**Kick-off: motorised camera dolly platform**

Film crews and rental houses need a hand-pushed dolly that raises a camera smoothly, carries its crew and still goes through ordinary doors. Only the camera lift is powered. We plan 50 a year.

**Camera**
- Payload 60 kg, on the standard 80 mm camera tube.
- The top of the mount travels from 150 mm or lower above the floor to 850 mm or higher, on a straight vertical line, in at most 4 s.
- It holds its height when power is lost.
- 500 full lifts on one charge, without mains.

**Crew and driving**
- The deck carries two people, 180 kg together.
- Seats and accessories fit on 28.6 mm (1 1/8 inch) junior pins.
- One person behind pushes and steers, either with all wheels parallel in any direction or round a curve.
- It runs on floors and on 620 mm track of 38 mm round rail. On curved track the wheels find their own way.
- Brakes hold it fully loaded on a 1:20 ramp, on floor and track.

**Transport**
- It passes a door 720 mm wide.
- It packs into 1,300 x 720 x 650 mm.
- It weighs at most 160 kg with batteries, as four people carry it.

**Surroundings**
- Studio and outdoor use, 0 to 40 °C, strong sun, dust and light rain.

**Cost**
- At most EUR 16,000 to build, all parts and labour included.

**Shop and suppliers**
We are a small camera-support maker with general machining, sheet-metal work, welding and an assembly bench. Foundries, forges, extruders, plastics and rubber moulders, composite shops, printers, platers, heat treaters and electronics assemblers are within reach, as are the usual catalogue suppliers.

# The design

**What the loads come to**

At the limits, dolly, camera and crew weigh 160 + 60 + 180 = 400 kg, or 3.9 kN. I design each corner for 2 kN, about half of everything. The 1:20 ramp asks 3.9 kN / 20 = 196 N of the brakes.

**1. A straight lift that starts near the floor**

The mount must rise at least 700 mm from 150 mm or less.
- A telescopic column would need five moving stages even without overlap, as each could be only 150 mm long.
- A single levelled boom 760 mm long would swing 27° either way and carry the camera 85 mm fore and aft.

I choose two folding links of 380 mm. A fixed 34-tooth sprocket at the shoulder and a 17-tooth one at the elbow turn the elbow through twice the shoulder's angle, so the nose stays on a vertical line. Its height is 760 sin(angle). From -15° to 65° that is 886 mm, and the mount's top goes from 103 to 989 mm. Two 1:1 chains keep the nose level.

The lower link is a pair, one each side, joined by a squared elbow axle. The shoulder has two stubs and no through shaft, so the nose can pass between the links. Folded, the arm lies in a trough in the chassis.

**2. Torque where there is room for it**

The payload asks 600 N x 0.76 m = 456 N m at the shoulder with the arm flat. I rate the drive at 640 N m for the arm's own weight and friction. A 1,500 N gas spring on a 45 mm crank helps with up to 67 N m at its rated force.

The elbow turns twice as far, so driving there needs only 320 N m. A linear actuator across the elbow loses: over 160° its lever falls to 17% of its best. A chain on a 22-tooth sprocket keeps a constant radius of 66.9 mm, and its pull is 320 / 0.0669 = 4.8 kN.

A ball screw of 5 mm lead pulls that chain through a carriage on a rail. The motor gives 1.9 N m, and 15:36 belt pulleys make this 4.6 N m. At 90% efficiency the screw pushes 2π x 4.6 x 0.9 / 0.005 = 5.2 kN. At 25°/s the motor turns at about 1,700 rpm, within its 3,000.

The rated pull turns the screw back with 4,800 x 0.005 / 2π = 3.8 N m. A 5 N m brake therefore sits on the screw itself and closes without current, so a broken belt doesn't drop the camera.

**3. Wide on track, narrow in a doorway**

Each wheel unit reaches 84 mm beyond its leg. At the 620 mm gauge the dolly is 788 mm wide and misses the door. Removable wheels would cost set-up time. I hang each leg on a 35 mm crank instead: half a turn of the kingpins brings the gauge to 480 mm and the width to 648 mm, about that of the 644 mm frame.

Tie rods can't pass that half turn, so chains on equal 18-tooth sprockets link the column to the kingpins. A gear sliding 11 mm drives the front pair either with the rear pair or against it. A notched flange lets it shift only with the wheels straight. At each corner a pin couples the kingpin to its sprocket, to the frame, or to neither; the last lets it follow curved track.

**4. One pedal for floor and rail**

Each unit has two rubber-tyred wheels and two grooved acetal rollers. The rollers are bored 31.8 mm for a 32 mm bearing, so that by expansion alone they grip up to about 80 °C. What creep leaves of this in the sun is to be tested; if too little, they need a retaining ring. One pedal lifts a lever with two sprung pads of about 120 N for the wheel rims and one toe of about 200 N for a roller. A notch in the pedal's cam keeps the brake on.

**5. A frame without patterns**

A welded frame would distort and need all its bearing seats bored afterwards. A casting needs patterns, which 50 a year repay slowly. I use 20 mm floor and 22 mm deck plates, 103 mm apart on milled walls and corner blocks, with dowels for position. Pockets 15 or 16 mm deep save mass.

The cost limit also decides the covers: 1.9 mm aluminium sheet, laser-cut, and not moulded carbon.

**6. Power and cables**

Two 24 V, 18 Ah packs in series give 48 V. The motor sits in the right lower link, so its cables go round the shoulder with slack and none crosses the elbow. A handset on the column works by radio or by a lead. The lift runs only while its rocker is held. A 12 mm stop button would be too small to strike with the palm, so the switch panel carries one with a 40 mm mushroom head. It sits at half the panel's height and stands 22 mm proud of the lid, but 6 mm inside the deck's edge. Ball bearings 3201, 3202, 6010, 6906 and the idlers' are sealed; 6001, 6002 (the wheels'), 6004 and 6005 must still be specified so.

**Making, at 50 a year**
- Deck and floor plates, lid: routed from 6061 plate, seats bored.
- Links, blocks, walls, pedals, brake levers: milled from 6061. This asks for inside corners that a cutter can leave.
- Shoulder stubs, spring crank, carriage: 7075, for higher load in little room.
- Shafts, gears, sprockets: turned steel, with teeth milled or hobbed.
- Sheet covers and brake springs: laser-cut from sheet and strip.
- Tyres: rubber, cured round the hubs in one two-part mould, 400 a year.
- Handset shells: resin prints.
- Bought: motor, servo drive, the lift's brakes, ball screw, rail, chains, belt, bearings, gas spring, batteries.

**Assembly and service**
1. Screw walls, blocks and posts to the floor plates; dowels place the cross wall and the blocks.
2. Fit kingpins, gearbox and steering chains. Set slack and toe with the eccentric idlers while the frame is open.
3. Close the deck; add handles, panels and wheel units, which slide on by dovetails.
4. Build the arm on the bench and tension each chain before its cover goes on.
5. Pin the gas spring's crank with the transit screw, slide the arm in from the front, bolt both stubs and park the screw.
6. Fit electrics, batteries, column and handset. Set the encoder's zero, then try lift, brakes and steering under load.

The arm comes out as one unit. The column lifts off after one clamp screw and a quarter turn.

**Check against the brief**
- Payload 60 kg: lifting isn't shown yet, as the payload takes 456 N m of 640 and the arm's own weight and friction have still to be worked out against the rest; stability is missed. On the floor with the wheels straight, which is the worst case, the camera tips with 60 x 0.235 = 14 kg m against 140 x 0.28 = 39, if the dolly's mass centre is midway. Two crew at the very front edge add 180 x 0.136 = 24, which leaves almost no margin. If they stand, with their mass centre about 1.4 m up, a 1:20 ramp moves it 70 mm forward and adds 180 x 0.07 = 13, and the dolly tips. Without the camera, two crew at the lid's rear edge tip it backward, 180 x 0.255 = 46 against 39, so the rear wheels must move back too. The front wheels must stand further forward, which gains 380 x 0.01 = 3.8 kg m for every 10 mm; how far, with the ramp and a hard stop counted in, has to be worked out, and it costs a new layout of all four corners. To be tested.
- Mount height: met, 103 to 989 mm against 150 and 850, on a straight line. The ring is bored for the 80 mm tube.
- Lift time: 80° / 25°/s = 3.2 s plus ramps; to be tested.
- Holding without power: met by calculation, 5 against 3.8 N m.
- Holding if a chain breaks: missed, as the drive, coupling and levelling chains are single.
- 500 lifts: the payload takes 500 x 532 J = 0.27 MJ of the packs' 3.1 MJ. Losses and idle draw are to be tested.
- Deck, 180 kg: a 900 N heel gives about 30 MPa in the thinnest skin. The whole frame and the wheel units are to be tested under load.
- Junior pins: met, with 28.7 mm bores for the 28.6 mm pin at eight places.
- Steering and track: met in layout, with both steering modes and rollers at 620 mm. One person's effort with 400 kg is to be tested. On track the tyres hang only 6 mm above the level of the rail's underside, so sleepers must not stand higher. Curved track is to be tested.
- Brakes: at a friction of 0.5, the pads give about 380 N and the toes 400 N against 196 N. To be tested.
- Door: met at the narrow gauge only, 648 of 720 mm.
- Packed size: met, about 1,136 x 648 x 575 mm of 1,300 x 720 x 650 with the column off and laid on the deck, where it stays below 550 mm.
- Mass: estimated at 140 kg; to be weighed.
- Heat, dust and rain: to be tested, once the battery housing has seals, which aren't in the model yet.
- Cost: not costed; all parts and labour must be priced against EUR 16,000 before release. Flat plates, sheet covers, repeated corner parts and catalogue drives serve it.

**Trade-offs, and what must still change**
- Left and right wheels stay parallel on curves, so tyres scrub in tight ones; the tightest usable curve has to be found by trial.
- Steered tyres and pedals pass the lowered arm by only about 4 mm. Tolerances and sag have to be worked out against this; if they use it up, the right link's scoop must be deeper for the pedals and its box slimmer for the tyres.
- A single drive chain holds the payload, and neither brake helps if it breaks. It also lies to one side, so the payload may roll the nose by an estimated 0.18°. A second chain, pinned separately and able to hold the payload alone, must run beside it. The coupling chain needs a twin too, as it alone keeps the raised arm from toppling about the shoulder. Room for both in the right link has to be worked out, as its box can't grow toward the tyres. The two levelling chains work one after the other, so if either breaks, the payload tips the nose over with 600 N x 0.17 m = 102 N m. Each needs a twin as well, for which room in the left and upper links has to be worked out.

I haven't yet put the wheels' new places, the second chains or the battery housing's seals into the model that follows. I won't release it until all of them are in.

design.py (build123d, millimetres) builds the pieces and their assembly, and ends with product, the parts list, where each made piece names the folder of its shop programs. Its other words: bodies: what moves as one, the first standing still; joins: how the copies of a body hold; joints: a tree, each at 0 in the pose drawn; stops: copies that meet at the end of a range; loops: pins that close a linkage; couples: gears, screws, belts and cables; followers: pushed along until they touch; rolls: how it runs on the floor; springs: their two ends; cables: drawn only; order: each copy with the way it comes from, and how far; show: about six seconds of the product at work; along: threaded on before the wire is fixed; limbs: a latch, tab or flap that bends as part of its piece; carries: the load of its use; yearly: how many are made in a year; spec: the ratings, loads, sizes and flows of such a product; drives: what moves each axis; tools: tool points with their payload; tolerances: datums, sizes and fits that matter, by piece. Part 1 of 6:

FILE: design.py
"""Camera dolly with a folding lift arm. The nose points to -x, the steering column stands at +x."""
import math
from collections import namedtuple
from contextlib import contextmanager

from build123d import *


# Chassis: two layers of plates on walls and corner blocks. Plan points are those of the right side.
FLOOR, FLOOR_TOP, DECK_UNDER, DECK = 255, 275, 378, 400
WALL_H = DECK_UNDER - FLOOR_TOP
HALF, TROUGH, TROUGH_END, FRONT = 322, 197, 162, -416
ARC_X, ARC_R, CORNER_R, INSET = 33, 530, 90, 4
FRONT_CORNER = [(-311, HALF), (FRONT, 260)]
WALL_T, WALL_START, CROSS_T = 20, -280, 16  # wall thicknesses
SHEET = 1.9
MAT = 1.5
SOCKETS = [(x, 262) for x in (-346, -109, 187, 429)]
SOCKET_BORE, SOCKET_DEEP = 28.7, 30  # for the 1 1/8 inch (28.58) junior pin
SOCKET_CLAMPS, SOCKET_CLAMP_Z = (120, 90, 90, 75), 368  # direction of each socket's clamp screw
SOCKET_BLOCK, SOCKET_BLOCK_H, SOCKET_SPIGOT = ((-32, 32), (-22, 34)), 21.5, 3  # under each middle socket
SOCKET_SCREWS = [(x, y) for x in (-25, 25) for y in (-14, 26)]
SOCKET_BLOCK_STEP = (17, 2.5)  # where its ends step up, and by how much, to pass over an idler's screw
SCALLOP_AT, SCALLOP_R, SCALLOP_DEEP = (35, 183), 24, 6  # in the deck's edge, beside the elbow
BELLY_X, BELLY_HALF, BELLY_DEEP, BELLY_FLANGE = (330, 502), 137, 30, 16  # the cover under the stern
FRONT_HANDLE, REAR_HANDLE = (-398, 262), (476, 266)
TONGUE_R, HANDLE_PIN, HANDLE_PIN_L = 12, 10, 40
HANDLE_Z = DECK_UNDER - TONGUE_R - 0.05
BAR_HOLDERS, BAR_HOLDER_PITCH = [(-105, 280), (105, 280)], 30
PANEL_SPAN, PANEL_COLUMNS, PANEL_ROWS = (-309, 398), (-303, -201, 98, 390), (283, 366)
STERN_HALF, STERN_COLUMNS = 240, (50, 233)
POST_W, POST_T, THIN_POST_T, POST_SCREW = 23.812, 14.287, 12.7, (-10, -7.5)  # posts are sawn from flat bar; their foot screw counts from the panel screws
WALL_SCREWS = [(x, 210) for x in (-239, -59, 121)]
FRONT_SCREWS = [(-390, 215), (-322, 284)]
REAR_SCREWS = [(410, 296), (463, 238), (496, 207), (505, 186)]
CROSS_SCREWS = [(170, 110), (170, 209)]
FRONT_DOWELS, REAR_DOWELS, CROSS_DOWELS = [(-372, 228), (-300, 207)], [(400, 280), (518, 183)], [(170, 124), (170, 220.5)]  # four in each plate
CROSS_HALF, DOWEL_L, DOWEL_SLIP, DOWEL_POSITION = 227, 16, 6.02, 0.04  # the last is the zone for the cross wall's inner dowel holes
DECK_SINK, FLOOR_SINK, LID_SINK = 8, 6.5, 7  # depths of the counterbores

# Wheel units, about the leg; +x is the pedal's end
GAUGE, ECCENTRIC, KING_X = 620, 35, 280
KING_Y = GAUGE / 2 - ECCENTRIC
WHEEL_R, WHEEL_W, WHEEL_Y, RIM_R, SPOKES = 100, 36, 42, 86, 5
ROLLER_R, ROLLER_W, ROLLER_X, ROLLER_Z = 48, 44, 66, 68
ROLLER_BORE = 31.8  # so tight on the bearing that the acetal still grips it in the sun
BOGIE_HALF, BOGIE_TOP = 32, 128
GUARD_SCREWS = [(x, y) for x in (-92, -46) for y in (-27.5, 27.5)]
CRANK_UNDER, CRANK_TOP, CRANK_PIN_Z, LOCK_SCREW_Z = 218, 243, 225.5, 238.5
DOVETAIL_W, DOVETAIL_H, DOVETAIL_ANGLE = 24, 10, 60
DOVETAIL_RELIEF, LOCK_SPOT_D, LOCK_SPOT_X = 0.3, 6, 7  # the gap under the kingpin's tongue, and the spot face for its lock screw's thread
PEDAL_Z, PEDAL_HALF, PEDAL_TRAVEL, LEG_SHOULDER = 180, 28.5, 20, 194
LEVER_Z, LEVER_TRAVEL, PEDAL_SHANK = 140, 6.6, 15  # the last is the plain part of the pivot's hole
DRUM_R, PAD_LEAN, PAD_LAND, PAD_Y, PAD_H, PAD_STUD, PAD_GAP = 80, 45, 69, 54, 6, 12, 0.4  # the wheel brake's pads and the land of their spring, from the wheel's middle
PAD_SPRING_T, PAD_SPRING_W, PAD_SCREW_Y = 0.91, 28, 23.5
LEAF_X, LEAF_T, LEAF_W, LEAF_SCREWS_Z, TOE_Z, TOE_H = -20.5, 2.28, 22, (137, 148), 70, 5  # the track brake's leaf spring and its rubber toe
BRAKE_CAM, BRAKE_ANGLE, BRAKE_NOTCH, BRAKE_NOSE_R = (29, 31.6), -55, 0.3, 5

# Steering
COLUMN_X = 477
SELECTOR_X, SELECTOR_Z = 48, 319
SELECTOR_ARM, SELECTOR_T, SELECTOR_SWING, SELECTOR_STOP, DETENT_R, DETENT_D = 20, 7, 18, 10.5, 16, 2.8
DOG_R, DOG_PIN_L, COLLAR_H = 16, 30, 20
DOG_LIFT = SELECTOR_ARM * math.sin(math.radians(SELECTOR_SWING))
LOCK_TOP, LOCK_SCREW_X, KING_HUB = 302.4, 27, (335.6, 377)
KING_SINK, KING_GROOVE = 4, (44.5, 1.85)  # the lower bearing lies this deep in the floor, on a DIN 472 circlip
MODULE, GEAR_TEETH, IDLER_TEETH, GEAR_W, GEAR_PIN = 2, 40, 24, 10, 16
GEAR_Z, SHIFT = 279, 11  # lowest of three gear levels, and the step between them
SHIFT_ROOM = 0.6  # the steering shaft's slot runs on past both ends of the stroke, so that the head's latch alone places the gear
TOOTH_POINT = 2.2  # depth of the vee that points the ends of the sliding teeth
GATE_R, GATE_T, GATE_NOTCH, GATE_X = 32, 3.4, (23, 6.2), 522  # the shift gear's flange, the foot and width of its notches, and the post of the gate pin
LAYSHAFT_X = COLUMN_X - MODULE * GEAR_TEETH
STEER_IDLER = ((COLUMN_X + LAYSHAFT_X) / 2, -MODULE / 2 * math.sqrt((GEAR_TEETH + IDLER_TEETH) ** 2 - GEAR_TEETH ** 2))
STEER_TEETH, ROW_PITCH = 18, 16
ROW_Z = {side: sum(KING_HUB) / 2 + side * ROW_PITCH / 2 for side in (-1, 1)}
TENSIONERS = {"front": [(346, 46), (212, 261), (204, 212)], "rear": [(466, 92), (413, 98)]}  # one or two on each run, which set slack and toe
TENSIONER_TEETH, TENSIONER_FLATS, TENSIONER_THROW, TENSIONER_TURN, TENSIONER_SINK, IDLER_LIFT = 13, 25.4, 4, -30, 8.5, 4
SHAFT_SHOULDER, SHAFT_FLATS, ROD_D, SPRING_SEAT = 529, 17, 11.112, 280.5
SHAFT_TOP = SHAFT_SHOULDER + SHIFT  # the flats are as long as the shift's stroke
CLAW_Z, CLAW_HALF, CLAW_ENDS, CLAW_PIN = 557, (16, 8), (-9, 34), 24  # the last two count from the shift rod's cross pin
SHIFT_ROD, PUSH_ROD = (298, CLAW_Z + 7), (CLAW_Z + 14, 972.5)

# Column, head and handset
FOOT_Z, COLLAR_D, COLLAR_T, TUBE_D, TUBE_WALL = 487, 64, 13, 44.45, 3.175
FOOT_CLAMP, FOOT_SLIT = (10, -25), 1.6  # the seat of the clamp screw's head
HEAD_Z, HEAD_TOP, HEAD_HALF, HEAD_DEEP, COVER_T = 860, 1014, 53, 42, 4
HEAD_WALL, HEAD_FLOOR, HEAD_ROOF, HEAD_SCREW_R = 12, 15, 5, 27
NOTCH_X, NOTCH_Z, NOTCH_HALF = 20, 955, 22.3
COVER_SCREWS = [(y, z) for y in (-47, 47) for z in (868, 1006)]
CHEEK_SCREW_X, CHEEK_SCREW_Z = -32, (888, 995)
GRIP_Z, GRIP_START, GRIP_END, GRIP_TWIST = 964, 72, 199, 70
GRIP_JOURNAL, GRIP_BUSH, GRIP_BOSS, GRIP_GROOVE_Y, YOKE_HALF = 30, (34, 10), (21, 21), 37, 14  # the bosses: how far from the middle they begin, and half their height
GRIP_CRANK = SHIFT / 2 / math.sin(math.radians(GRIP_TWIST / 2))
RELEASE_Z, RELEASE_TRAVEL, CLAMP_AT = 997, 6.5, (31, 999)
RELEASE_RIB_Y, RELEASE_RIB_REACH = (1, 7), 10  # a rib under the head's roof: its two faces, and how far it reaches past the button's axis
HANDSET_AT, HANDSET_TILT, HANDSET_DEEP, HANDSET_SPLIT = (46, HEAD_TOP), 31, 40, 18
HANDSET_OUTLINE = [(22, -80), (22, 22), (42, 48), (42, 113)]
HANDSET_SCREWS, HANDSET_BOARD_SIZE, HANDSET_BOARD_Z = [(x, s) for x in (-33, 33) for s in (55, 103)], (74, 56), -12
HANDSET_PLUGS = {"display": (-19, 22), "keypad": (-3, 22), "rocker": (10, 22), "dial": (20, 22), "cell": (-20, -22)}  # on the board
DISPLAY_S, KEYS_S, KEY_PITCH, ROCKER_AT, DIAL_AT = 85, 59, 11, (8, -8), (90, -26)

# Battery housing
HOUSING_X, HOUSING_R, HOUSING_HALF, HOUSING_CORNER, LID_UNDER, LID_T = 205, 502, 213, 72, 476, 10
HOUSING_H = LID_UNDER - DECK
HOUSING_ROWS, HOUSING_COLUMNS, SIDE_POST_X, POST_BOLT = (12, HOUSING_H - 12), (40, 192), 407, (-11, -6)
BATTERY_X, BATTERY_Y, PLUG_Z = (222, 399.7), (62, 210), 414
CATCH_AT = (sum(BATTERY_X) / 2, 442)
BATTERY_RAIL_X, BATTERY_RAIL, BATTERY_RAIL_Y, BATTERY_RAIL_SCREWS = 65, (12, 4), (66, 194), (82, 178)  # from the middle of the bay
SWITCH_X, SWITCH_HALF, SWITCH_T, SWITCH_BOLT, SWITCH_SCREW_Y = 522, 76, 3, (515, 93), 85
MAIN_SWITCH, LAMPS, PANEL_RECESS = (-66, 451), [(-46, 464), (-46, 453)], ((-30, -9), (452, 471))
KEY_AT, KEY_LEGS = 416, (180, 32)  # the selectors' hexagon key lies in the lid
KEY_FLOOR, KEY_SLEEVE = 2, (8.5, 12, 26)  # the lid under the key's pocket; bore, outside and length of the sleeve
PANEL_PARTS = {"Wake button": (-47, 432), "Handset socket": (3, 464), "Charging socket": (26, 454), "Fuse holder": (15, 430), "Pairing button": (-16, 418), "Stop button": (55, 438)}
STOP_HEAD, STOP_HIGH, STOP_THREAD, STOP_DEEP = 40, 32, 16, 30  # a head for the palm; height and depth count from the panel's face
DRIVE_AT, DRIVE_HOLES = (310, 0), [(-70, 28), (70, -28)]
CONTACTOR_AT, RESISTOR_AT, FUSE_BOX_AT, UNIT_HOLES = (436, -100), (436, -150), (432, -45), [(-24, 0), (24, 0)]
PLUG_Y, PLUG_H, PLUG_HOLES, PLUG_PINS, PIN_L = 52, 28, [(-22, 0), (22, 0)], (-10, 10), 10
CONTACTS = [(x, PLUG_Z - DECK, 6) for x in PLUG_PINS] + [(x / 2, 23, 3) for x in PLUG_PINS]  # place and diameter: two for power, two for charging
BOARD_AT, BOARD_SIZE, BOARD_HOLES, BOARD_LIFT = (435, 75), (60, 90), [(x, y) for x in (-25, 25) for y in (-40, 40)], 8
BOARD_PLUGS = {"drive": (-24, -22), "contactor": (-24, -4), "limits": (-24, 24), "supply": (24, 28), "stop": (24, 16), "panel": (24, -2), "handset": (24, -22)}
CABLE_HOLE, WALL_HOLE_X, AERIAL_AT = (468, 140), -200, (435, 60)

# Arm: u runs from the shoulder to the elbow and v upward; across the dolly, sizes count from its middle
SHOULDER_X, SHOULDER_Z, LINK, LINK_R, RIM = -345, 314, 380, 88, 10
LIFT = (-15, 65)
UPPER_HALF, NOSE_HALF, NOSE_R, CHEEK_OUT = 38, 27, 87, 40
LOWER_IN, LEFT_OUT, RIGHT_OUT = 47.5 + SHEET, 118, 172
WEB, SEAT, ELBOW_BOSS = (112, 118), 102, 24  # the lower links' web, where their elbow bosses begin, and the radius of these
SHOULDER_BEARINGS = {-1: (105, 157), 1: (76, 122)}  # where each of a lower link's two bearings begins
STUB_R, STUB_SCREW_R, AXLE_SQUARE = 55, 47.5, (17, 1.5)  # the stubs' flanges and the left link's hub
BOX_U, BOX_V, BOX_OUT, BOX_FLOOR = (37, 474), (-155, -60), 126, 121
HATCH_U, HATCH_Y = (188, 293), (62, 107)
RING_X, RING_R, RING_BORE, RING_Z, TONGUE_X = -170, 58, 80, (-80, -14), -122  # the bore takes the standard 80 mm camera tube
RING_SCREWS, CLAMP_SCREWS_Z, CLAMP_Y = [(-107, -30), (-107, -64)], (-26, -47, -68), 65
LUG, SET_ANGLE = (-16, 20, 73), 250
CAP_SCREW_R, DISC_R, DISC_SCREW_R = 56, 75, 62
SQUARE, SQUARE_R, NOSE_SQUARE, HUB_R, HUB_SCREW = 40, 8, 22, 27, 4.7  # drive squares and sprocket hubs
TENON, TENON_H, STUB_FLANGE, STUB_CABLE = (60, 40), 8, 175, 37
COUPLING_Y, DRIVE_Y, LEVEL_Y, NOSE_CHAIN_Y = 59, 82, -90.4, -7.6  # planes of the chains
SHOULDER_TEETH, ELBOW_TEETH, LEVEL_TEETH, DRIVE_TEETH, RETURN_TEETH = 34, 17, 30, 22, 9
SCREW_V, SCREW_LEAD, BLOCK_U, STOP_U, BRAKE_U, THRUST_U = -102, 5, (82, 92), 96, (415, 444), 446.5  # the ball screw's thread runs from the stop to the brake
CARRIAGE_ENDS, SLIDER_PITCH, SLIDER_L, SLIDER_HOLES, LUG_W = (-42.5, 52), 68, 58.8, 25, 15.6
RAIL_U, RAIL_SCREWS, SENSORS_U = (78, 418), range(88, 418, 40), (108, 402.5)  # each switch lies 2 beyond the travel, and its buffer 3
BUFFER = (22, 34, 11)  # bore, outside and length; the carriage has the same bore, so that it meets the whole face
BELT_U, MOTOR_AT, PULLEY_TEETH, PULLEY_BORES, MOTOR_FEET = 66, (142, 19), (15, 36), (11, 10), 43
SPRING_Y, SPRING_CRANK, SPRING_CRANK_T, SPRING_ANGLE, SPRING_EYE = 65, 45, 8, -65, (300, -30)
SPRING_RIB_W, SPRING_RIB_H = 40, 8  # across the left link, under the gas spring's post
GUARD_U, GUARD_T, CABLE_WINDOW, TURNBUCKLE_U = (226, 329), 2.66, (132, -54), 240
FORK_HALF, FORK_SLOT, FORK_END, FORK_SCREWS, FORK_TRAVEL = 14, (35, 16.2), 102, (47, 69), 4  # lengths count from the return sprocket toward the elbow
RETURN_PIN, RETURN_PIN_HOLE = 11.97, 11.93  # 12 f7, as its wrapped bush asks, and the reamer that makes it tight in the fork
BED, BED_HALF, ABUTMENT, RIBS_U, RIB_W = (30, 235), 18, (122, 165), (156, 287), 24  # what the fork lies on and pushes against, and the ribs under both
SCOOP, SCOOP_Y, SCOOP_WALL = [(46, -88), (162, -57), (200, -88)], 151, 6  # the right link is cut away here, where a steered pedal or tyre passes under the lowered arm
TRANSIT_R, TRANSIT_ANGLE, TRANSIT_PITCH, TRANSIT_PLAIN = 77, 25, 25, 13  # the transit screw's two holes, left plain for its shank
BRAKE_LEAD_AT = (420, -55)  # the hole for the screw brake's lead
UPPER_PILLAR, BOX_COVER_U = (125, 0), 180
NOSE_IN, NOSE_PLATE_IN = 15, 17.5

Chain = namedtuple("Chain", "pitch roller inner plate over_plates pin over_pins")  # ISO 606
CHAIN_06B, CHAIN_08B, CHAIN_12B = Chain(9.525, 6.35, 5.72, 8.2, 10.9, 3.28, 13.5), Chain(12.7, 8.51, 7.75, 11.8, 14.6, 4.45, 17), Chain(19.05, 12.07, 11.68, 16.1, 19.5, 5.72, 22.7)
TOOTH_W = {CHAIN_06B: 5.3, CHAIN_08B: 7.2, CHAIN_12B: 11.1}
CARRIAGE_U, RETURN_U = LINK - 4 * CHAIN_12B.pitch, 114.3  # the drive chain's loop is 44 pitches long
PITCH = {3: 0.5, 4: 0.7, 5: 0.8, 6: 1, 8: 1.25, 10: 1.5, 12: 1.75}
CLEAR = {3: 3.4, 4: 4.5, 5: 5.5, 6: 6.6, 8: 9, 10: 11, 12: 13.5}
CAP_HEAD = {3: 5.5, 4: 7, 5: 8.5, 6: 10, 8: 13, 10: 16, 12: 18}
KEY = {3: 2.5, 4: 3, 5: 4, 6: 5, 8: 6, 10: 8, 12: 10}
BUTTON_KEY = {4: 2.5, 6: 4, 10: 6}
BEARINGS = {"6000": (10, 26, 8), "6001": (12, 28, 8), "6002": (15, 32, 9), "6004": (20, 42, 12), "6005": (25, 47, 12), "6010": (50, 80, 16), "6906": (30, 47, 9), "3201": (12, 32, 15.9), "3202": (15, 35, 15.9)}
SHOULDER_SCREWS = {8: (13, 5.5, 6, 11), 10: (16, 7, 8, 13), 12: (18, 9, 10, 16)}  # ISO 7379: head, its height, thread, its length

PULLEY_KEYS = (4, 3)
PARALLEL_KEYS = {3: (3, 16, 1.8, 1.4), 4: (4, 16, 2.5, 1.8), 5: (5, 20, 3, 2.3), 8: (7, 32, 4, 3.3)}  # DIN 6885 by width: height, length, depth in the shaft, depth in the hub
SHORT_KEY = 20  # for the layshaft's one sprocket
GROMMET_HOLE, GROMMET_PANEL, GROMMET_ROOM = 30, 2, 42

TIGHT = 0.005  # interference on the radius of a bearing's k5 journal and M7 seat
DOWEL = {d: round(d - 0.03, 2) for d in (4, 6, 8, 10, 12)}  # reamers for pressed pins

CUT, KEEP = Mode.SUBTRACT, Mode.INTERSECT
UP, DOWN, FORE, AFT, LEFT, RIGHT = (0, 0, 1), (0, 0, -1), (-1, 0, 0), (1, 0, 0), (0, -1, 0), (0, 1, 0)
STAND, HANG = (Align.CENTER, Align.CENTER, Align.MIN), (Align.CENTER, Align.CENTER, Align.MAX)
SIDES = (-1, 1)


# ---------------------------------------------------------------- Features

def on(x, y, z, out):
    """A place on a face, with its z pointing out of the face."""
    return Location(Plane((x, y, z), x_dir=(1, 0, 0) if abs(out[0]) < 0.01 else (0, 0, 1), z_dir=out))


def polar(r, angle, centre=(0, 0)):
    return centre[0] + r * math.cos(math.radians(angle)), centre[1] + r * math.sin(math.radians(angle))


def to_side(points, side):
    return [(x, side * y) for x, y in points]


def both_sides(points):
    return to_side(points, -1) + list(points)


def moved(points, by):
    return [(x + by[0], y + by[1]) for x, y in points]


def on_arc(radius, y, z):
    """A place on one of the arcs about the stern's centre."""
    x = math.sqrt(radius ** 2 - y ** 2)
    return on(ARC_X + x, y, z, (x, y, 0))


def disc(r, at=(0, 0)):
    with BuildSketch() as sketch:
        with Locations(at):
            Circle(r)
    return sketch.sketch


def oblong(xs, ys, r=0):
    with BuildSketch() as sketch:
        with Locations((sum(xs) / 2, sum(ys) / 2)):
            Rectangle(abs(xs[1] - xs[0]), abs(ys[1] - ys[0]))
        if r:
            fillet(sketch.vertices(), r)
    return sketch.sketch


def square(size, r):
    return oblong((-size / 2, size / 2), (-size / 2, size / 2), r)


def outline(points, r=0):
    with BuildSketch() as sketch:
        Polygon(*points, align=None)
        if r:
            fillet(sketch.vertices(), r)
    return sketch.sketch


def near(sketch, *points):
    return [sketch.vertices().sort_by_distance((*p, 0))[0] for p in points]


def fill_corners(r):
    """Gives the sketch's hollow corners the radius that a cutter leaves."""
    offset(amount=r)
    offset(amount=-r)


def slab(sketch, z0, z1, mode=Mode.ADD):
    extrude(Plane.XY.offset(z0) * sketch, amount=z1 - z0, dir=UP, mode=mode)


def across(sketch, y0, y1, mode=Mode.ADD):
    """Extrudes a sketch drawn in x and z."""
    extrude(Plane.XZ.offset(-y0) * sketch, amount=y1 - y0, dir=RIGHT, mode=mode)


def along(sketch, x0, x1, mode=Mode.ADD):
    """Extrudes a sketch drawn in y and z."""
    extrude(Plane.YZ.offset(x0) * sketch, amount=x1 - x0, dir=AFT, mode=mode)


def spun(*profile, mode=Mode.ADD):
    """Revolves points (r, z) about z."""
    revolve(Plane.XZ * outline(profile), Axis.Z, mode=mode)


def drilled(places, d, depth):
    with Locations(*places):
        Cylinder(d / 2, depth, align=HANG, mode=CUT)


def tapped(places, d, depth):
    drilled(places, d, depth)
    drilled(places, round(d - PITCH[d] + 0.01, 1), depth + 2 * PITCH[d])


def counterbored(places, d, depth, sink):
    drilled(places, CLEAR[d], depth)
    drilled(places, CAP_HEAD[d] + 1, sink)


def countersunk(places, d, depth):
    drilled(places, CLEAR[d], depth)
    with Locations(*places):
        Cone(d / 2, 1.12 * d, 0.62 * d, align=HANG, mode=CUT)


def seat_of(size):
    return round(BEARINGS[size][1] - 2 * TIGHT, 2)


def bearing_seat(place, size, relief, deep=None):
    """A seat with a lead-in, as deep as the bearing unless given, and room for the inner ring beyond its shoulder."""
    _, outside, width = BEARINGS[size]
    drilled([place], seat_of(size), deep or width)
    drilled([place], outside - 6, (deep or width) + relief)
    with Locations(place):
        Cone(seat_of(size) / 2, seat_of(size) / 2 + 0.5, 0.5, align=HANG, mode=CUT)


def keyway(width, r, z, length=None):
    """Closed, on the +x side of a shaft that runs along z."""
    _, usual, deep, _ = PARALLEL_KEYS[width]
    half = (length or usual) / 2 + 0.1
    along(oblong((-width / 2, width / 2), (z - half, z + half), width / 2 - 0.01), r - deep, r + 1, CUT)


def hub_keyway(width, r, z0, z1):
    slab(oblong((0, r + PARALLEL_KEYS[width][3]), (-width / 2, width / 2)), z0, z1, CUT)


def grommet_seat(place, thick):
    drilled([place], GROMMET_HOLE, thick)
    drilled([place], GROMMET_ROOM, thick - GROMMET_PANEL)


def hexagon_socket(z, key, depth):
    with BuildSketch() as hexagon:
        RegularPolygon(key / 2, 6, major_radius=False)
    slab(hexagon.sketch, z - depth, z, CUT)


def tops(points, z):
    return [on(x, y, z, UP) for x, y in points]


def unders(points, z):
    return [on(x, y, z, DOWN) for x, y in points]


def flanks(points, y, side):
    """Places for points (x, z) on a face that looks to one side."""
    return [on(x, y, z, (0, side, 0)) for x, z in points]


def pitch_radius(teeth, chain):
    return chain.pitch / 2 / math.sin(math.pi / teeth)


def sprocket_teeth(teeth, chain):
    """Roller seats, with flanks struck from the next seat. The first seat lies on +x."""
    r, step, seat = pitch_radius(teeth, chain), 360 / teeth, chain.roller / 2 + 0.1
    tip, flank = r + 0.2 * chain.pitch, chain.pitch - seat
    corner = step - math.degrees(math.acos((tip ** 2 + r ** 2 - flank ** 2) / (2 * tip * r)))
    with BuildSketch() as sketch:
        with BuildLine():
            for a in [k * step for k in range(teeth)]:
                before, after = (polar(seat, a + s * (90 + step / 2), polar(r, a)) for s in SIDES)
                RadiusArc(polar(tip, a - corner), before, -flank)
                ThreePointArc(before, polar(r - seat, a), after)
                RadiusArc(after, polar(tip, a + corner), -flank)
                RadiusArc(polar(tip, a + corner), polar(tip, a + step - corner), -tip)
        make_face()
    return sketch.sketch


def gear_teeth(teeth, backlash=0.12):
    """Involute teeth of 20 degrees. The first tooth lies on +x."""
    r, step = MODULE * teeth / 2, 360 / teeth
    base, root, tip = r * math.cos(math.radians(20)), r - 1.25 * MODULE, r + MODULE
    involute = lambda at: math.degrees(math.tan(math.acos(base / at)) - math.acos(base / at))
    half = lambda at: step / 4 - math.degrees(backlash / 2 / r) + involute(r) - involute(max(at, base))
    radii = [root + (tip - root) * k / 6 for k in range(7)]
    with BuildSketch() as sketch:
        with BuildLine():
            for a in [k * step for k in range(teeth)]:
                for s in SIDES:
                    Spline(*[polar(at, a + s * half(at)) for at in radii])
                RadiusArc(polar(tip, a - half(tip)), polar(tip, a + half(tip)), -tip)
                RadiusArc(polar(root, a + half(root)), polar(root, a + step - half(root)), -root)
        make_face()
    return sketch.sketch


def point_teeth(teeth, face):
    """A vee along each gap of one face of a gear, so that its teeth find their way into mesh."""
    root, tip = MODULE * (teeth / 2 - 1), MODULE * (teeth / 2 + 2)
    with BuildPart(mode=Mode.PRIVATE) as vee:
        with BuildSketch(Plane.XY.offset(0.1)):
            SlotCenterPoint(((root + tip) / 2, 0), (tip, 0), 2 * (TOOTH_POINT + 0.1))
        extrude(amount=-TOOTH_POINT, taper=45)
    with Locations(face):
        with PolarLocations(0, teeth, 180 / teeth):
            add(vee.part, mode=CUT)


def meshing(centre, teeth, angle, other, other_teeth):
    """The angle at which a gear at other meshes with one that stands at angle."""
    line = math.degrees(math.atan2(other[1] - centre[1], other[0] - centre[0]))
    return (line + 180 - (0.5 - (line - angle) * teeth / 360) * 360 / other_teeth) % (360 / other_teeth)


def tangents(wheels):
    """For wheels (centre, r, ...) in anticlockwise order, the direction in which each straight run faces. A wheel outside the loop has a negative r."""
    return [math.degrees(math.atan2(b[0][1] - a[0][1], b[0][0] - a[0][0]) - math.acos((a[1] - b[1]) / math.dist(a[0], b[0]))) for a, b in zip(wheels, wheels[1:] + wheels[:1])]


def wrap(wheels, more):
    """The area within a belt round the wheels."""
    faces = tangents(wheels)
    with BuildSketch() as sketch:
        with BuildLine():
            for k, (centre, r, *_) in enumerate(wheels):
                turn = (faces[k] - faces[k - 1]) % 360 - 360 * (r < 0)
                ThreePointArc(*[polar(r + more, faces[k - 1] + turn * t, centre) for t in (0, 0.5, 1)])
                following = wheels[(k + 1) % len(wheels)]
                Line(polar(r + more, faces[k], centre), polar(following[1] + more, faces[k], following[0]))
        make_face()
    return sketch.sketch


def sprocket_at(centre, teeth, chain, angle=0):
    return centre, pitch_radius(teeth, chain), teeth, angle


def turnbuckle(chain):
    with BuildPart() as part:
        along(disc(4), -23, 23)
        with BuildSketch() as sleeve:
            RegularPolygon(6.5, 6, major_radius=False)
        along(sleeve.sketch, -14, 14)
        for end in SIDES:
            along(oblong((0.5 - chain.plate / 2, chain.plate / 2 - 0.5), (-chain.inner / 2 - 2.5, chain.inner / 2 + 2.5)), end * 22, end * 30)
    return part.part


def idler_angle(wheels, k):
    """Turns wheel k so that a roller seat lies in the middle of the chain's wrap."""
    before, after = tangents(wheels)[k - 1], tangents(wheels)[k]
    return before + ((after - before + 180) % 360 - 180) / 2 + 180 * (wheels[k][1] < 0)


def roller_chain(chain, wheels, turnbuckles=(), anchor=None):
    """turnbuckles: how far along each straight run one sits. anchor: the middle of a lug that stands in for an inner link."""
    faces, seated, free, gaps = tangents(wheels), [], [], []
    for k, (centre, r, teeth, angle) in enumerate(wheels):
        sense = math.copysign(1, r)
        turn = sense * (faces[k] - faces[k - 1]) % 360
        seats = sorted(a for n in range(teeth) if (a := sense * (angle + 360 * n / teeth - faces[k - 1] - 180 * (r < 0)) % 360) <= turn)
        seated += [polar(r, faces[k - 1] + sense * a, centre) for a in seats]
        gaps.append([chain.pitch - abs(r) * math.radians(a) for a in (seats[0], turn - seats[-1])])
    for k, (a, b) in enumerate(zip(wheels, wheels[1:] + wheels[:1])):
        start = polar(a[1], faces[k], a[0])
        first, last = gaps[k][1], math.dist(start, polar(b[1], faces[k], b[0])) - gaps[(k + 1) % len(wheels)][0]
        count = round((last - first) / chain.pitch)
        free += [polar(first + (last - first) * n / count, faces[k] + 90, start) for n in range(count + 1)]
    with BuildPart() as part:
        for high, inner, outer in ((chain.plate, chain.inner, chain.over_plates), (chain.pin, chain.over_plates, chain.over_pins)):
            with BuildSketch() as band:
                add(wrap(wheels, high / 2))
                add(wrap(wheels, -high / 2), mode=CUT)
            for side in SIDES:
                slab(band.sketch, side * inner / 2, side * outer / 2)
        with BuildSketch() as rollers:
            with Locations(*seated):
                Circle(chain.roller / 2)
            with Locations(*free):
                Circle(chain.roller * 0.42)
        slab(rollers.sketch, -chain.inner / 2, chain.inner / 2)
        for (centre, r, *_), face, far in zip(wheels, faces, turnbuckles):
            if far:
                place = Pos(*polar(far, face + 90, polar(r, face, centre))) * Rot(0, 0, face + 90)
                with Locations(place):
                    Box(48, 2 * chain.plate, 2 * chain.plate, mode=CUT)
                add(place * turnbuckle(chain))
        if anchor:
            with Locations(anchor):
                Box(2 * chain.pitch, 2 * chain.plate, LUG_W + 0.15, mode=CUT)
                with GridLocations(chain.pitch, 0, 2, 1):
                    Cylinder(chain.pin / 2, chain.over_plates)
    return part.part


# ---------------------------------------------------------------- Standard parts

def make_cap_screw(d, length):
    with BuildPart() as part:
        head = CAP_HEAD[d] / 2
        spun((0, -length), (0.38 * d, -length), (d / 2, 0.12 * d - length), (d / 2, 0), (head, 0), (head, 0.9 * d), (head - 0.08 * d, d), (0, d))
        hexagon_socket(d, KEY[d], 0.55 * d)
    return part.part


def make_button_screw(d, length):
    with BuildPart() as part:
        spun((0, -length), (0.38 * d, -length), (d / 2, 0.12 * d - length), (d / 2, 0), (0.95 * d, 0), (0.95 * d, 0.1 * d), (0.75 * d, 0.38 * d), (0.42 * d, 0.55 * d), (0, 0.55 * d))
        hexagon_socket(0.55 * d, BUTTON_KEY[d], 0.35 * d)
    return part.part


def make_countersunk_screw(d, length):
    with BuildPart() as part:
        spun((0, -length), (0.4 * d, -length), (d / 2, 0.1 * d - length), (d / 2, -0.62 * d), (1.12 * d, 0), (0, 0))
        hexagon_socket(0, 0.625 * d, 0.4 * d)
    return part.part


def make_set_screw(d, length):
    with BuildPart() as part:
        spun((0, -length), (0.38 * d, -length), (d / 2, 0.12 * d - length), (d / 2, 0), (0, 0))
        hexagon_socket(0, d / 2, 0.5 * d)
    return part.part


def make_tapping_screw(d, length):
    with BuildPart() as part:
        spun((0, -length), (0.3, -length), (d / 2, 0.8 * d - length), (d / 2, 0), (2.75, 0), (2.75, 1.4), (1.8, 2.4), (0, 2.4))
        with Locations(Pos(0, 0, 2.4), Pos(0, 0, 2.4) * Rot(0, 0, 90)):
            Box(2.8, 0.7, 1.3, align=HANG, mode=CUT)
    return part.part


def make_shoulder_screw(d, length):
    head, high, thread, long = SHOULDER_SCREWS[d]
    with BuildPart() as part:
        spun((0, -long), (thread / 2, -long), (thread / 2, 0), (d / 2 - 0.02, 0), (d / 2 - 0.02, length), (head / 2, length), (head / 2, length + high), (0, length + high))
        hexagon_socket(length + high, d / 2, 0.6 * high)
    return part.part


def make_pin(d, length):
    with BuildPart() as part:
        Cylinder(d / 2, length, align=STAND)
        chamfer(part.edges().filter_by(GeomType.CIRCLE), 0.1 * d)
    return part.part


def make_diamond_pin(d, length):
    """Its shank is pressed in. Its head, g6 and relieved to two lands 1 wide as in DIN 6321 C, locates along x only."""
    r, head, lead = d / 2, d / 2 - 0.005, 0.1 * d
    with BuildPart() as part:
        spun((0, 0), (r - lead, 0), (r, lead), (r, length / 2), (head, length / 2), (head, length - lead), (head - lead, length), (0, length))
        with BuildSketch() as relief:
            Circle(d)
            Polygon((r + 0.8, 0), (0, r - 0.75), (-r - 0.8, 0), (0, 0.75 - r), align=None, mode=CUT)
        slab(relief.sketch, length / 2, length, CUT)
    return part.part


def make_ring(bore, outside, length):
    with BuildPart() as part:
        Cylinder(outside / 2, length, align=STAND)
        Hole(bore / 2)
    return part.part


def make_clip(groove, outside, thick):
    with BuildPart() as part:
        with BuildSketch():
            Circle(outside / 2)
            Circle(groove / 2, mode=CUT)
            Rectangle(outside, min(0.8 * groove, 7.2), align=(Align.MIN, Align.CENTER), mode=CUT)
        extrude(amount=thick)
    return part.part


def make_bore_clip(groove, thick):
    """DIN 472: it thins toward its lugs, which have holes for the pliers."""
    r, lugs = groove / 2, [polar(groove / 2 - 3.4, side * 19) for side in SIDES]
    with BuildPart() as part:
        with BuildSketch():
            Circle(r)
            add(disc(r - 3.3, (0.8, 0)), mode=CUT)
            with Locations(*lugs):
                Circle(2.5)
                Circle(1.25, mode=CUT)
            Rectangle(groove, 7.1, align=(Align.MIN, Align.CENTER), mode=CUT)
        extrude(amount=thick)
    return part.part


def make_parallel_key(width, length=None):
    high, usual, *_ = PARALLEL_KEYS[width]
    with BuildPart() as part:
        with BuildSketch():
            SlotOverall(length or usual, width)
        extrude(amount=high)
        chamfer(part.edges().group_by(Axis.Z)[0] + part.edges().group_by(Axis.Z)[-1], 0.04 * width)
    return part.part


def make_grommet():
    neck, under = GROMMET_HOLE / 2, -GROMMET_PANEL
    with BuildPart() as part:
        spun((12, 2.2), (17.5, 2.2), (18.5, 1.2), (18.5, 0), (neck, 0), (neck, under), (17.5, under), (17.5, under - 0.7), (16, under - 2.2), (12, under - 2.2))
    return part.part


def make_nut(d, flats, high):
    with BuildPart() as part:
        with BuildSketch():
            RegularPolygon(flats / 2, 6, major_radius=False)
            Circle(d / 2, mode=CUT)
        extrude(amount=high)
    return part.part


def make_hexagon_bolt(d, length, flats, high):
    with BuildPart() as part:
        with BuildSketch():
            RegularPolygon(flats / 2, 6, major_radius=False)
        extrude(amount=high)
        spun((0, -length), (0.44 * d, -length), (d / 2, 0.06 * d - length), (d / 2, 0), (0, 0))
    return part.part


def make_rubber_pad(high, d, stud):
    """Domed, 16 across, on a threaded stud."""
    with BuildPart() as part:
        with BuildSketch(Plane.XZ):
            with BuildLine():
                Polyline((0, high), (0, -stud), (d / 2, -stud), (d / 2, 0), (8, 0), (8, high - 2))
                RadiusArc((8, high - 2), (0, high), -17)
            make_face()
        revolve()
    return part.part


def make_inner_ring(size):
    bore, outside, width = BEARINGS[size]
    return make_ring(bore, bore + 0.32 * (outside - bore), width)


def make_outer_ring(size):
    """With balls and seals."""
    bore, outside, width = BEARINGS[size]
    lip, race, r = (bore + 0.32 * (outside - bore)) / 2 + 0.03, (outside - 0.27 * (outside - bore)) / 2, outside / 2
    with BuildPart() as part:
        spun((lip, 0.6), (race, 0.6), (race, 0), (r - 0.3, 0), (r, 0.3), (r, width - 0.3), (r - 0.3, width), (race, width), (race, width - 0.6), (lip, width - 0.6))
    return part.part


NEEDLE_BEARING_BORE = 25  # shaft diameter, inside the needles
NEEDLE_BEARING_OD = 32  # outside diameter, once pressed in
NEEDLE_BEARING_L = 20  # width
NEEDLE_BEARING_NEEDLE = 2.5  # needle diameter
NEEDLE_BEARING_N = 26  # needles
NEEDLE_BEARING_WALL = 1.0  # cup wall


def make_needle_bearing_cup():
    with BuildPart() as cup:
        Cylinder(NEEDLE_BEARING_OD / 2, NEEDLE_BEARING_L)
        fillet(cup.edges().filter_by(GeomType.CIRCLE), 0.8 * NEEDLE_BEARING_WALL)  # drawn and rolled over
        Cylinder(NEEDLE_BEARING_OD / 2 - NEEDLE_BEARING_WALL, NEEDLE_BEARING_L - 2 * NEEDLE_BEARING_WALL, mode=Mode.SUBTRACT)
        Cylinder(NEEDLE_BEARING_BORE / 2 + 0.2 * NEEDLE_BEARING_NEEDLE, NEEDLE_BEARING_L, mode=Mode.SUBTRACT)  # the lips keep the cage in
    return Pos(0, 0, NEEDLE_BEARING_L / 2) * cup.part


def make_needle_bearing_needles():
    middle, room = (NEEDLE_BEARING_BORE + NEEDLE_BEARING_NEEDLE) / 2, NEEDLE_BEARING_L - 2 * NEEDLE_BEARING_WALL
    with BuildPart() as needles:
        Cylinder(middle + 0.25 * NEEDLE_BEARING_NEEDLE, room - 0.2)  # the cage
        Cylinder(middle - 0.2 * NEEDLE_BEARING_NEEDLE, room, mode=Mode.SUBTRACT)
        with PolarLocations(middle, NEEDLE_BEARING_N):
            Cylinder(NEEDLE_BEARING_NEEDLE / 2 - 0.01, room - 0.4 * NEEDLE_BEARING_NEEDLE - 0.6)
    return Pos(0, 0, NEEDLE_BEARING_L / 2) * needles.part


BALL_PLUNGER_D = 6  # thread, M
BALL_PLUNGER_L = 14  # body length, without the nose
BALL_PLUNGER_NOSE = 3.5  # ball diameter
BALL_PLUNGER_S = 1  # stroke; the nose stands out as far


def make_ball_plunger_body():
    r = BALL_PLUNGER_NOSE / 2
    lip = 0.12 * r
    with BuildPart() as body:
        Cylinder(BALL_PLUNGER_D / 2, BALL_PLUNGER_L, align=HANG)
        chamfer(body.edges().filter_by(GeomType.CIRCLE), 0.08 * BALL_PLUNGER_D)
        Cylinder(r + 0.02, lip, align=HANG, mode=CUT)
        with Locations((0, 0, -lip)):
            Cylinder(r + 0.05, 0.6 * BALL_PLUNGER_L, align=HANG, mode=CUT)  # room for the spring
        with Locations((0, 0, -BALL_PLUNGER_L)):
            Box(2 * BALL_PLUNGER_D, 1, 1.2, align=STAND, mode=CUT)
    return body.part


def make_ball_plunger_ball():
    with BuildPart() as ball:
        with Locations((0, 0, BALL_PLUNGER_S - BALL_PLUNGER_NOSE / 2)):
            Sphere(BALL_PLUNGER_NOSE / 2)
    return ball.part


HEXAGON_STANDOFF_MALE_M = 3  # both threads, major diameter
HEXAGON_STANDOFF_MALE_PITCH = 0.5  # thread pitch
HEXAGON_STANDOFF_MALE_L = 8  # length of the hexagon, the height that it gives
HEXAGON_STANDOFF_MALE_STUD = 6  # stud length
HEXAGON_STANDOFF_MALE_AF = 5.5  # width across flats
HEXAGON_STANDOFF_MALE_DEPTH = 6  # female thread depth


def make_hexagon_standoff_male_standoff():
    up, down = (Align.CENTER, Align.CENTER, Align.MIN), (Align.CENTER, Align.CENTER, Align.MAX)
    with BuildPart() as standoff:
        Cylinder(0.59 * HEXAGON_STANDOFF_MALE_AF, HEXAGON_STANDOFF_MALE_L, align=up)
        chamfer(standoff.edges().filter_by(GeomType.CIRCLE), 0.08 * HEXAGON_STANDOFF_MALE_AF)  # turned ends, which cut the hexagon's corners
        with BuildSketch():
            RegularPolygon(HEXAGON_STANDOFF_MALE_AF / 2, 6, major_radius=False, rotation=30)
        extrude(amount=HEXAGON_STANDOFF_MALE_L, mode=Mode.INTERSECT)
        with Locations((0, 0, HEXAGON_STANDOFF_MALE_L)):
            Cylinder(HEXAGON_STANDOFF_MALE_M / 2, HEXAGON_STANDOFF_MALE_DEPTH, align=down, mode=Mode.SUBTRACT)  # female thread, at its major diameter
        Cylinder(HEXAGON_STANDOFF_MALE_M / 2 - 0.65 * HEXAGON_STANDOFF_MALE_PITCH, 1.5 * HEXAGON_STANDOFF_MALE_PITCH, align=down)  # undercut
        with Locations((0, 0, -1.5 * HEXAGON_STANDOFF_MALE_PITCH)):
            Cylinder(HEXAGON_STANDOFF_MALE_M / 2, HEXAGON_STANDOFF_MALE_STUD - 1.5 * HEXAGON_STANDOFF_MALE_PITCH, align=down)  # stud
        chamfer(standoff.edges().group_by(Axis.Z)[0], 0.6 * HEXAGON_STANDOFF_MALE_PITCH)
    return standoff.part


# ---------------------------------------------------------------- Chassis

KINGPINS = [(x, KING_Y) for x in (-KING_X, KING_X)]
FRAME_SCREWS = both_sides(WALL_SCREWS + FRONT_SCREWS + REAR_SCREWS + CROSS_SCREWS)
FRAME_DOWELS = both_sides(FRONT_DOWELS + REAR_DOWELS + CROSS_DOWELS)
CORNER_SOCKETS, MIDDLE_SOCKETS = [SOCKETS[0], SOCKETS[-1]], SOCKETS[1:-1]
SOCKET_BLOCK_SCREWS = both_sides([p for at in MIDDLE_SOCKETS for p in moved(SOCKET_SCREWS, at)])
BELLY_SCREWS = both_sides([(x, BELLY_HALF + BELLY_FLANGE / 2 + 1) for x in (BELLY_X[0] + 20, BELLY_X[1] - 20)])
PANEL_Y, STERN_R, HOUSING_Y = HALF - INSET, ARC_R - INSET, HOUSING_HALF - INSET
FRONT_FACE = [(-311, PANEL_Y), (FRONT + INSET, 258)]
PANEL_POSTS = [Pos(x, side * PANEL_Y) * Rot(0, 0, 90 - 90 * side) for side in SIDES for x in PANEL_COLUMNS[1:3]]
PANEL_POSTS += [Pos(ARC_X, 0) * Rot(0, 0, side * math.degrees(math.asin(STERN_COLUMNS[0] / STERN_R)) - 90) * Pos(0, STERN_R - 0.3) for side in SIDES]
SELECTOR_POSTS = {(x, side): Pos(x + SELECTOR_X, side * PANEL_Y) * Rot(0, 0, 90 - 90 * side) for side in SIDES for x, _ in KINGPINS}
POST_SCREWS = [tuple((at * Pos(*POST_SCREW)).position)[:2] for at in PANEL_POSTS] + [tuple((at * Pos(0, POST_SCREW[1])).position)[:2] for at in SELECTOR_POSTS.values()]
HOLDER_SCREWS = both_sides([(x + s * BAR_HOLDER_PITCH / 2, y) for x, y in BAR_HOLDERS for s in SIDES])
LOCK_SCREWS = both_sides([(x + s * LOCK_SCREW_X, y) for x, y in KINGPINS for s in SIDES])
TENSIONER_SCREWS = both_sides(moved(TENSIONERS["front"] + TENSIONERS["rear"], polar(TENSIONER_THROW, TENSIONER_TURN)))
GATE_SCREWS = [(GATE_X + POST_T / 2, side * 6.5) for side in SIDES]
LID_BOLTS = both_sides([(HOUSING_X + INSET - POST_BOLT[1], y - POST_BOLT[0]) for y in HOUSING_COLUMNS] + [(SIDE_POST_X - POST_BOLT[0], HOUSING_Y + POST_BOLT[1]), SWITCH_BOLT])
PLUGS = both_sides([(CATCH_AT[0], PLUG_Y)])
UNIT_SCREWS = moved(DRIVE_HOLES, DRIVE_AT) + [p for at in (CONTACTOR_AT, RESISTOR_AT, FUSE_BOX_AT) for p in moved(UNIT_HOLES, at)]
PLUG_SCREWS = [p for at in PLUGS for p in moved(PLUG_HOLES, at)]
RAIL_HOLES = [(CATCH_AT[0] + s * BATTERY_RAIL_X, y) for s in SIDES for y in BATTERY_RAIL_SCREWS]
DECK_POCKETS, FLOOR_POCKETS = ([oblong((230, end), (side * 8, side * 185), 10) for side in SIDES] for end in (350, 322))  # in the rear plates


def within(points, side):
    """The points that lie on the left (-1), rear (0) or right (1) plate."""
    return [(x, y) for x, y in points if (abs(y) > TROUGH) * math.copysign(1, y) == side]


def stern_plan(radius, half, corner, front):
    """Straight sides from the points of the front, then round corners and the stern's arc."""
    x = math.sqrt((radius - corner) ** 2 - (half - corner) ** 2)
    tx, ty = polar(radius, math.degrees(math.atan2(half - corner, x)), (ARC_X, 0))
    with BuildSketch() as sketch:
        with BuildLine():
            Polyline((ARC_X + x, half), *front, *to_side(front, -1)[::-1], (ARC_X + x, -half))
            RadiusArc((ARC_X + x, -half), (tx, -ty), -corner)
            RadiusArc((tx, -ty), (tx, ty), -radius)
            RadiusArc((tx, ty), (ARC_X + x, half), -corner)
        make_face()
    return sketch.sketch


def plate_area(side):
    if not side:
        return oblong((TROUGH_END, 600), (-TROUGH, TROUGH))
    return outline(to_side([(FRONT - 5, TROUGH + 15), (FRONT + 10, TROUGH), (600, TROUGH), (600, 400), (FRONT - 5, 400)], side))


def deck_mat_plan(side, less=0):
    """It goes round the front socket and the scallop."""
    points = [(-401, 203), (100, 203), (112, 222), (395, 222), (395, 308), (-306, 308), (-401, 251)]
    with BuildSketch() as sketch:
        add(outline(to_side(points, side)))
        add(wrap([(at, 26) for at in to_side([SOCKETS[0], polar(60, 125, SOCKETS[0])], side)], 0), mode=CUT)
        add(disc(SCALLOP_R + 4, *to_side([SCALLOP_AT], side)), mode=CUT)
        fillet(sketch.vertices().filter_by(lambda v: abs(math.dist((v.X, side * v.Y), SOCKETS[0]) - 26) > 0.1), 7)
        if less:
            offset(amount=-less)
    return sketch.sketch


def handle_recess(handle, side, r):
    x, y = handle
    return oblong((x - math.copysign(r, x), x + math.copysign(120, x)), (side * (y - r), side * (y + r)), r - 0.01)

def deck_plate(side):
    thick = DECK - DECK_UNDER
    with BuildPart() as share:
        slab(plate_area(side), 0, thick)
        chamfer(share.edges().group_by(Axis.Z)[-1], 2)
    with BuildPart() as part:
        extrude(stern_plan(ARC_R, HALF, CORNER_R, FRONT_CORNER), amount=thick)
        chamfer(part.edges().group_by(Axis.Z)[-1], 10)
        add(share.part, mode=KEEP)
        counterbored(tops(within(FRAME_SCREWS, side), thick), 6, thick, DECK_SINK)
        drilled(tops(within(LID_BOLTS, side), thick), 5, thick)
        drilled(unders(within(FRAME_DOWELS, side), 0), DOWEL[6], DOWEL_L / 2 + 1)
        if side:
            slab(deck_mat_plan(side), thick - MAT, thick, CUT)
            drilled(tops(to_side(SOCKETS, side), thick), 44.5, 3)
            drilled(tops(to_side(SOCKETS, side), thick), 36, thick)
            counterbored(tops(within(SOCKET_BLOCK_SCREWS, side), thick), 6, thick, DECK_SINK)
            slab(disc(SCALLOP_R, *to_side([SCALLOP_AT], side)), thick - SCALLOP_DEEP, thick, CUT)
            for xs in ((-252, -146), (-72, 150), (308, 378)):  # pockets
                slab(oblong(xs, (side * 226, side * 302), 10), 0, 15, CUT)
            for place in unders(to_side(KINGPINS, side), 0):
                bearing_seat(place, "6001", 2)
        else:
            for pocket in DECK_POCKETS:
                slab(pocket, 0, 16, CUT)
            bearing_seat(on(COLUMN_X, 0, 0, DOWN), "6005", thick)
            bearing_seat(on(LAYSHAFT_X, 0, 0, DOWN), "6004", 2)
            grommet_seat(on(*CABLE_HOLE, 0, DOWN), thick)
            drilled(tops(UNIT_SCREWS + PLUG_SCREWS + both_sides(RAIL_HOLES), thick), 4, thick)
            tapped(tops(moved(BOARD_HOLES, BOARD_AT), thick), 3, 8)
    return part.part


def floor_plate(side):
    thick = FLOOR_TOP - FLOOR
    with BuildPart() as part:
        extrude(stern_plan(ARC_R, HALF, CORNER_R, FRONT_CORNER), amount=thick)
        chamfer(part.edges().group_by(Axis.Z)[0], 6)
        extrude(plate_area(side), amount=thick, mode=KEEP)
        counterbored(unders(within(FRAME_SCREWS + POST_SCREWS + GATE_SCREWS, side), 0), 6, thick, FLOOR_SINK)
        counterbored(unders(within(TENSIONER_SCREWS, side), 0), 8, thick, TENSIONER_SINK)
        drilled(tops(within(FRAME_DOWELS, side), thick), DOWEL[6], DOWEL_L / 2 + 1)
        if side:
            for handle in (FRONT_HANDLE, REAR_HANDLE):
                slab(handle_recess(handle, side, 13.5), 0, thick, CUT)
            for xs, inner in (((-242, -132), 224), ((-78, 78), 224), ((132, 192), 228), ((318, 378), 224)):  # pockets; the third keeps clear of the cross wall's dowel
                slab(oblong(xs, (side * inner, side * 298), 10), thick - 15, thick, CUT)
            for at in to_side(KINGPINS, side):
                bearing_seat(on(*at, 0, DOWN), "6004", thick, KING_SINK + BEARINGS["6004"][2])
                slab(disc(KING_GROOVE[0] / 2, at), KING_SINK - KING_GROOVE[1], KING_SINK, CUT)
            drilled(tops(within(LOCK_SCREWS, side), thick), 5, thick)
            counterbored(tops(within(HOLDER_SCREWS, side), thick), 6, thick, FLOOR_SINK)
        else:
            for pocket in FLOOR_POCKETS:
                slab(pocket, thick - 15, thick, CUT)
            tapped(unders(BELLY_SCREWS, 0), 4, 10)
            for x in (COLUMN_X, LAYSHAFT_X):  # open below, inside the belly cover, for an anvil under the inner ring
                bearing_seat(on(x, 0, thick, UP), "6004", thick)
            drilled(tops([STEER_IDLER], thick), 10, thick)
    return part.part


def make_deck_left():
    return deck_plate(-1)


def make_deck_right():
    return deck_plate(1)


def make_deck_rear():
    return deck_plate(0)


def make_floor_left():
    return floor_plate(-1)


def make_floor_right():
    return floor_plate(1)


def make_floor_rear():
    return floor_plate(0)


def make_deck_mat():
    with BuildPart() as part:
        extrude(deck_mat_plan(1, 0.3), amount=MAT)
        drilled(tops(MIDDLE_SOCKETS, MAT), 44.6, MAT)
    return part.part


def socket(*bottom):
    r = SOCKET_BORE / 2
    with BuildPart() as part:
        spun((18.04, -21.5), (18.04, -3), (22, -3), (22, 0), (r + 1, 0), (r, -1), *bottom)
    return part.part


def make_socket():
    """Its spigot centres the block, into which the pin goes on"""
    end = DECK_UNDER - DECK - SOCKET_SPIGOT
    return socket((SOCKET_BORE / 2, end), (17, end), (17.48, end + 0.5), (17.48, -22))


def make_corner_socket():
    """The pin goes on into the corner block, where a screw clamps it."""
    return socket((SOCKET_BORE / 2, -22), (17.5, -22))


def make_socket_block():
    """Hangs under the deck, over the front chain. Its clamp screw is reached through the side panel"""
    half, rise = SOCKET_BLOCK_STEP
    with BuildPart() as part:
        slab(oblong(*SOCKET_BLOCK, 4), rise - SOCKET_BLOCK_H, 0)
        slab(oblong((-half, half), SOCKET_BLOCK[1]), -SOCKET_BLOCK_H, rise - SOCKET_BLOCK_H)
        drilled(tops([(0, 0)], 0), 35, SOCKET_SPIGOT + 0.2)
        drilled(tops([(0, 0)], 0), SOCKET_BORE, SOCKET_BLOCK_H - 1.5)
        drilled([on(0, SOCKET_BLOCK[1][1], SOCKET_CLAMP_Z - DECK_UNDER, RIGHT)], 10, SOCKET_BLOCK[1][1])
        drilled(tops(SOCKET_SCREWS, 0), 6, SOCKET_BLOCK_H - rise)
    return part.part


def socket_clamp(k, side, r):
    """A place on the clamp screw's axis, r from the middle of socket k."""
    (x, y), angle = SOCKETS[k], SOCKET_CLAMPS[k]
    return Pos(x, side * y, SOCKET_CLAMP_Z) * Rot(0, 0, side * angle) * on(r, 0, 0, AFT)


def socket_seat(k, side):
    drilled(tops(to_side([SOCKETS[k]], side), WALL_H), SOCKET_BORE, SOCKET_DEEP)
    drilled([Pos(0, 0, -FLOOR_TOP) * socket_clamp(k, side, 60)], 10, 60)


def frame_threads(points, dowels=()):
    tapped(tops(points, WALL_H) + unders(points, 0), 6, 18)
    if dowels:
        drilled(tops(dowels, WALL_H) + unders(dowels, 0), DOWEL_SLIP, DOWEL_L / 2 + 1)


def side_wall(side):
    middle = (WALL_START + TROUGH_END) / 2
    screws = moved(WALL_SCREWS, (-middle, -TROUGH))
    with BuildPart() as part:
        Box(TROUGH_END - WALL_START, WALL_T, WALL_H, align=(Align.CENTER, Align.MIN, Align.MIN))
        for (a, _), (b, _) in zip(screws, screws[1:]):  # pockets
            across(oblong((a + 10, b - 10), (10, WALL_H - 10), 10), 5, WALL_T, CUT)
        if side > 0:  # for the arm's cables
            grommet_seat(on(WALL_HOLE_X - middle, WALL_T, SHOULDER_Z - FLOOR_TOP, RIGHT), WALL_T)
        frame_threads(screws)
    return part.part


def make_side_wall_left():
    return side_wall(-1)


def make_side_wall_right():
    return side_wall(1)


def make_cross_wall():
    (_, inner), (_, outer), (_, dowel) = *CROSS_SCREWS, CROSS_DOWELS[0]
    with BuildPart() as part:
        Box(CROSS_T, 2 * CROSS_HALF, WALL_H, align=STAND)
        for a, b in ((-outer, -dowel), (-inner, inner), (dowel, outer)):  # pockets
            along(oblong((a + 10, b - 10), (10, WALL_H - 10), 10), 5 - CROSS_T / 2, CROSS_T / 2, CUT)
        frame_threads(*[[(0, y) for _, y in both_sides(points)] for points in (CROSS_SCREWS, CROSS_DOWELS)])
    return part.part


def handle_seat(handle, side):
    """The recess that a handle hangs in, the slot for its tongue and the holes for its pivot."""
    x, y = handle
    z = HANDLE_Z - FLOOR_TOP
    slab(handle_recess(handle, side, 13.2), 0, z - 16, CUT)
    slab(oblong((x - math.copysign(18.5, x), x + math.copysign(120, x)), (side * (y - 5), side * (y + 5)), 4.99), z - 16, WALL_H, CUT)
    drilled(flanks([(x, z)], side * (y - 5), side), DOWEL[HANDLE_PIN], HANDLE_PIN_L - 9)
    drilled(flanks([(x, z)], side * HALF, side), 14, HALF - y)


def recess_screws(side):
    """On the front block's slanted face, beside the recess of the stub's bolt."""
    (x0, y0), (x1, y1), x = *FRONT_FACE, -377
    return [on(x, side * (y0 + (x - x0) * (y1 - y0) / (x1 - x0)), z, (y1 - y0, side * (x0 - x1), 0)) for z in (300, 332)]


def front_block(side):
    x, z = SHOULDER_X, SHOULDER_Z - FLOOR_TOP
    corners = [(-315, TROUGH + WALL_T), (-315, PANEL_Y - 10)]
    with BuildPart() as part:
        with BuildSketch() as plan:
            Polygon(*to_side([(FRONT + 11, TROUGH), (WALL_START, TROUGH), (WALL_START, TROUGH + WALL_T), *corners, (-297, PANEL_Y - 10), (-297, PANEL_Y), *FRONT_FACE,
                              (FRONT + INSET, TROUGH + 7)], side), align=None)
            fillet(near(plan, *to_side(corners, side)), 10)
        extrude(amount=WALL_H)
        handle_seat(FRONT_HANDLE, side)
        across(oblong((FRONT - 30, x + TENON[0] / 2 + 0.1), (z - TENON[1] / 2 - 0.05, z + TENON[1] / 2 + 0.05), TENON[1] / 2), side * TROUGH, side * (TROUGH + TENON_H + 0.2), CUT)
        across(oblong((x - 25, x + 17), (z - 22, z + 28), 7), side * 272, side * HALF, CUT)
        drilled(flanks([(x, z)], side * 272, side), CLEAR[12], 272 - TROUGH)
        drilled(flanks([(PANEL_COLUMNS[0], row - FLOOR_TOP) for row in PANEL_ROWS], side * PANEL_Y, side), 4, 14)
        tapped([Pos(0, 0, -FLOOR_TOP) * at for at in recess_screws(side)], 4, 9)
        socket_seat(0, side)
        frame_threads(to_side(FRONT_SCREWS, side), to_side(FRONT_DOWELS, side))
    return part.part


def rear_block(side):
    with BuildPart() as part:
        with BuildSketch():
            add(stern_plan(STERN_R, PANEL_Y, CORNER_R - INSET, [(0, PANEL_Y)]))
            add(outline(to_side([(382, HALF), (382, 278), (485, 175), (600, 175), (600, HALF)], side)), mode=KEEP)
        extrude(amount=WALL_H)
        handle_seat(REAR_HANDLE, side)
        tapped(flanks([(PANEL_COLUMNS[-1], row - FLOOR_TOP) for row in PANEL_ROWS], side * PANEL_Y, side), 4, 10)
        tapped([on_arc(STERN_R, side * STERN_COLUMNS[1], row - FLOOR_TOP) for row in PANEL_ROWS], 4, 10)
        socket_seat(-1, side)
        frame_threads(to_side(REAR_SCREWS, side), to_side(REAR_DOWELS, side))
    return part.part


def make_front_block_left():
    return front_block(-1)


def make_front_block_right():
    return front_block(1)


def make_rear_block_left():
    return rear_block(-1)


def make_rear_block_right():
    return rear_block(1)


def make_panel_post():
    with BuildPart() as part:
        slab(oblong((7 - POST_W, 7), (-THIN_POST_T, 0)), 0, WALL_H)
        drilled(flanks([(0, row - FLOOR_TOP) for row in PANEL_ROWS], 0, 1), 4, THIN_POST_T)
        tapped(unders([POST_SCREW], 0), 6, 18)
    return part.part
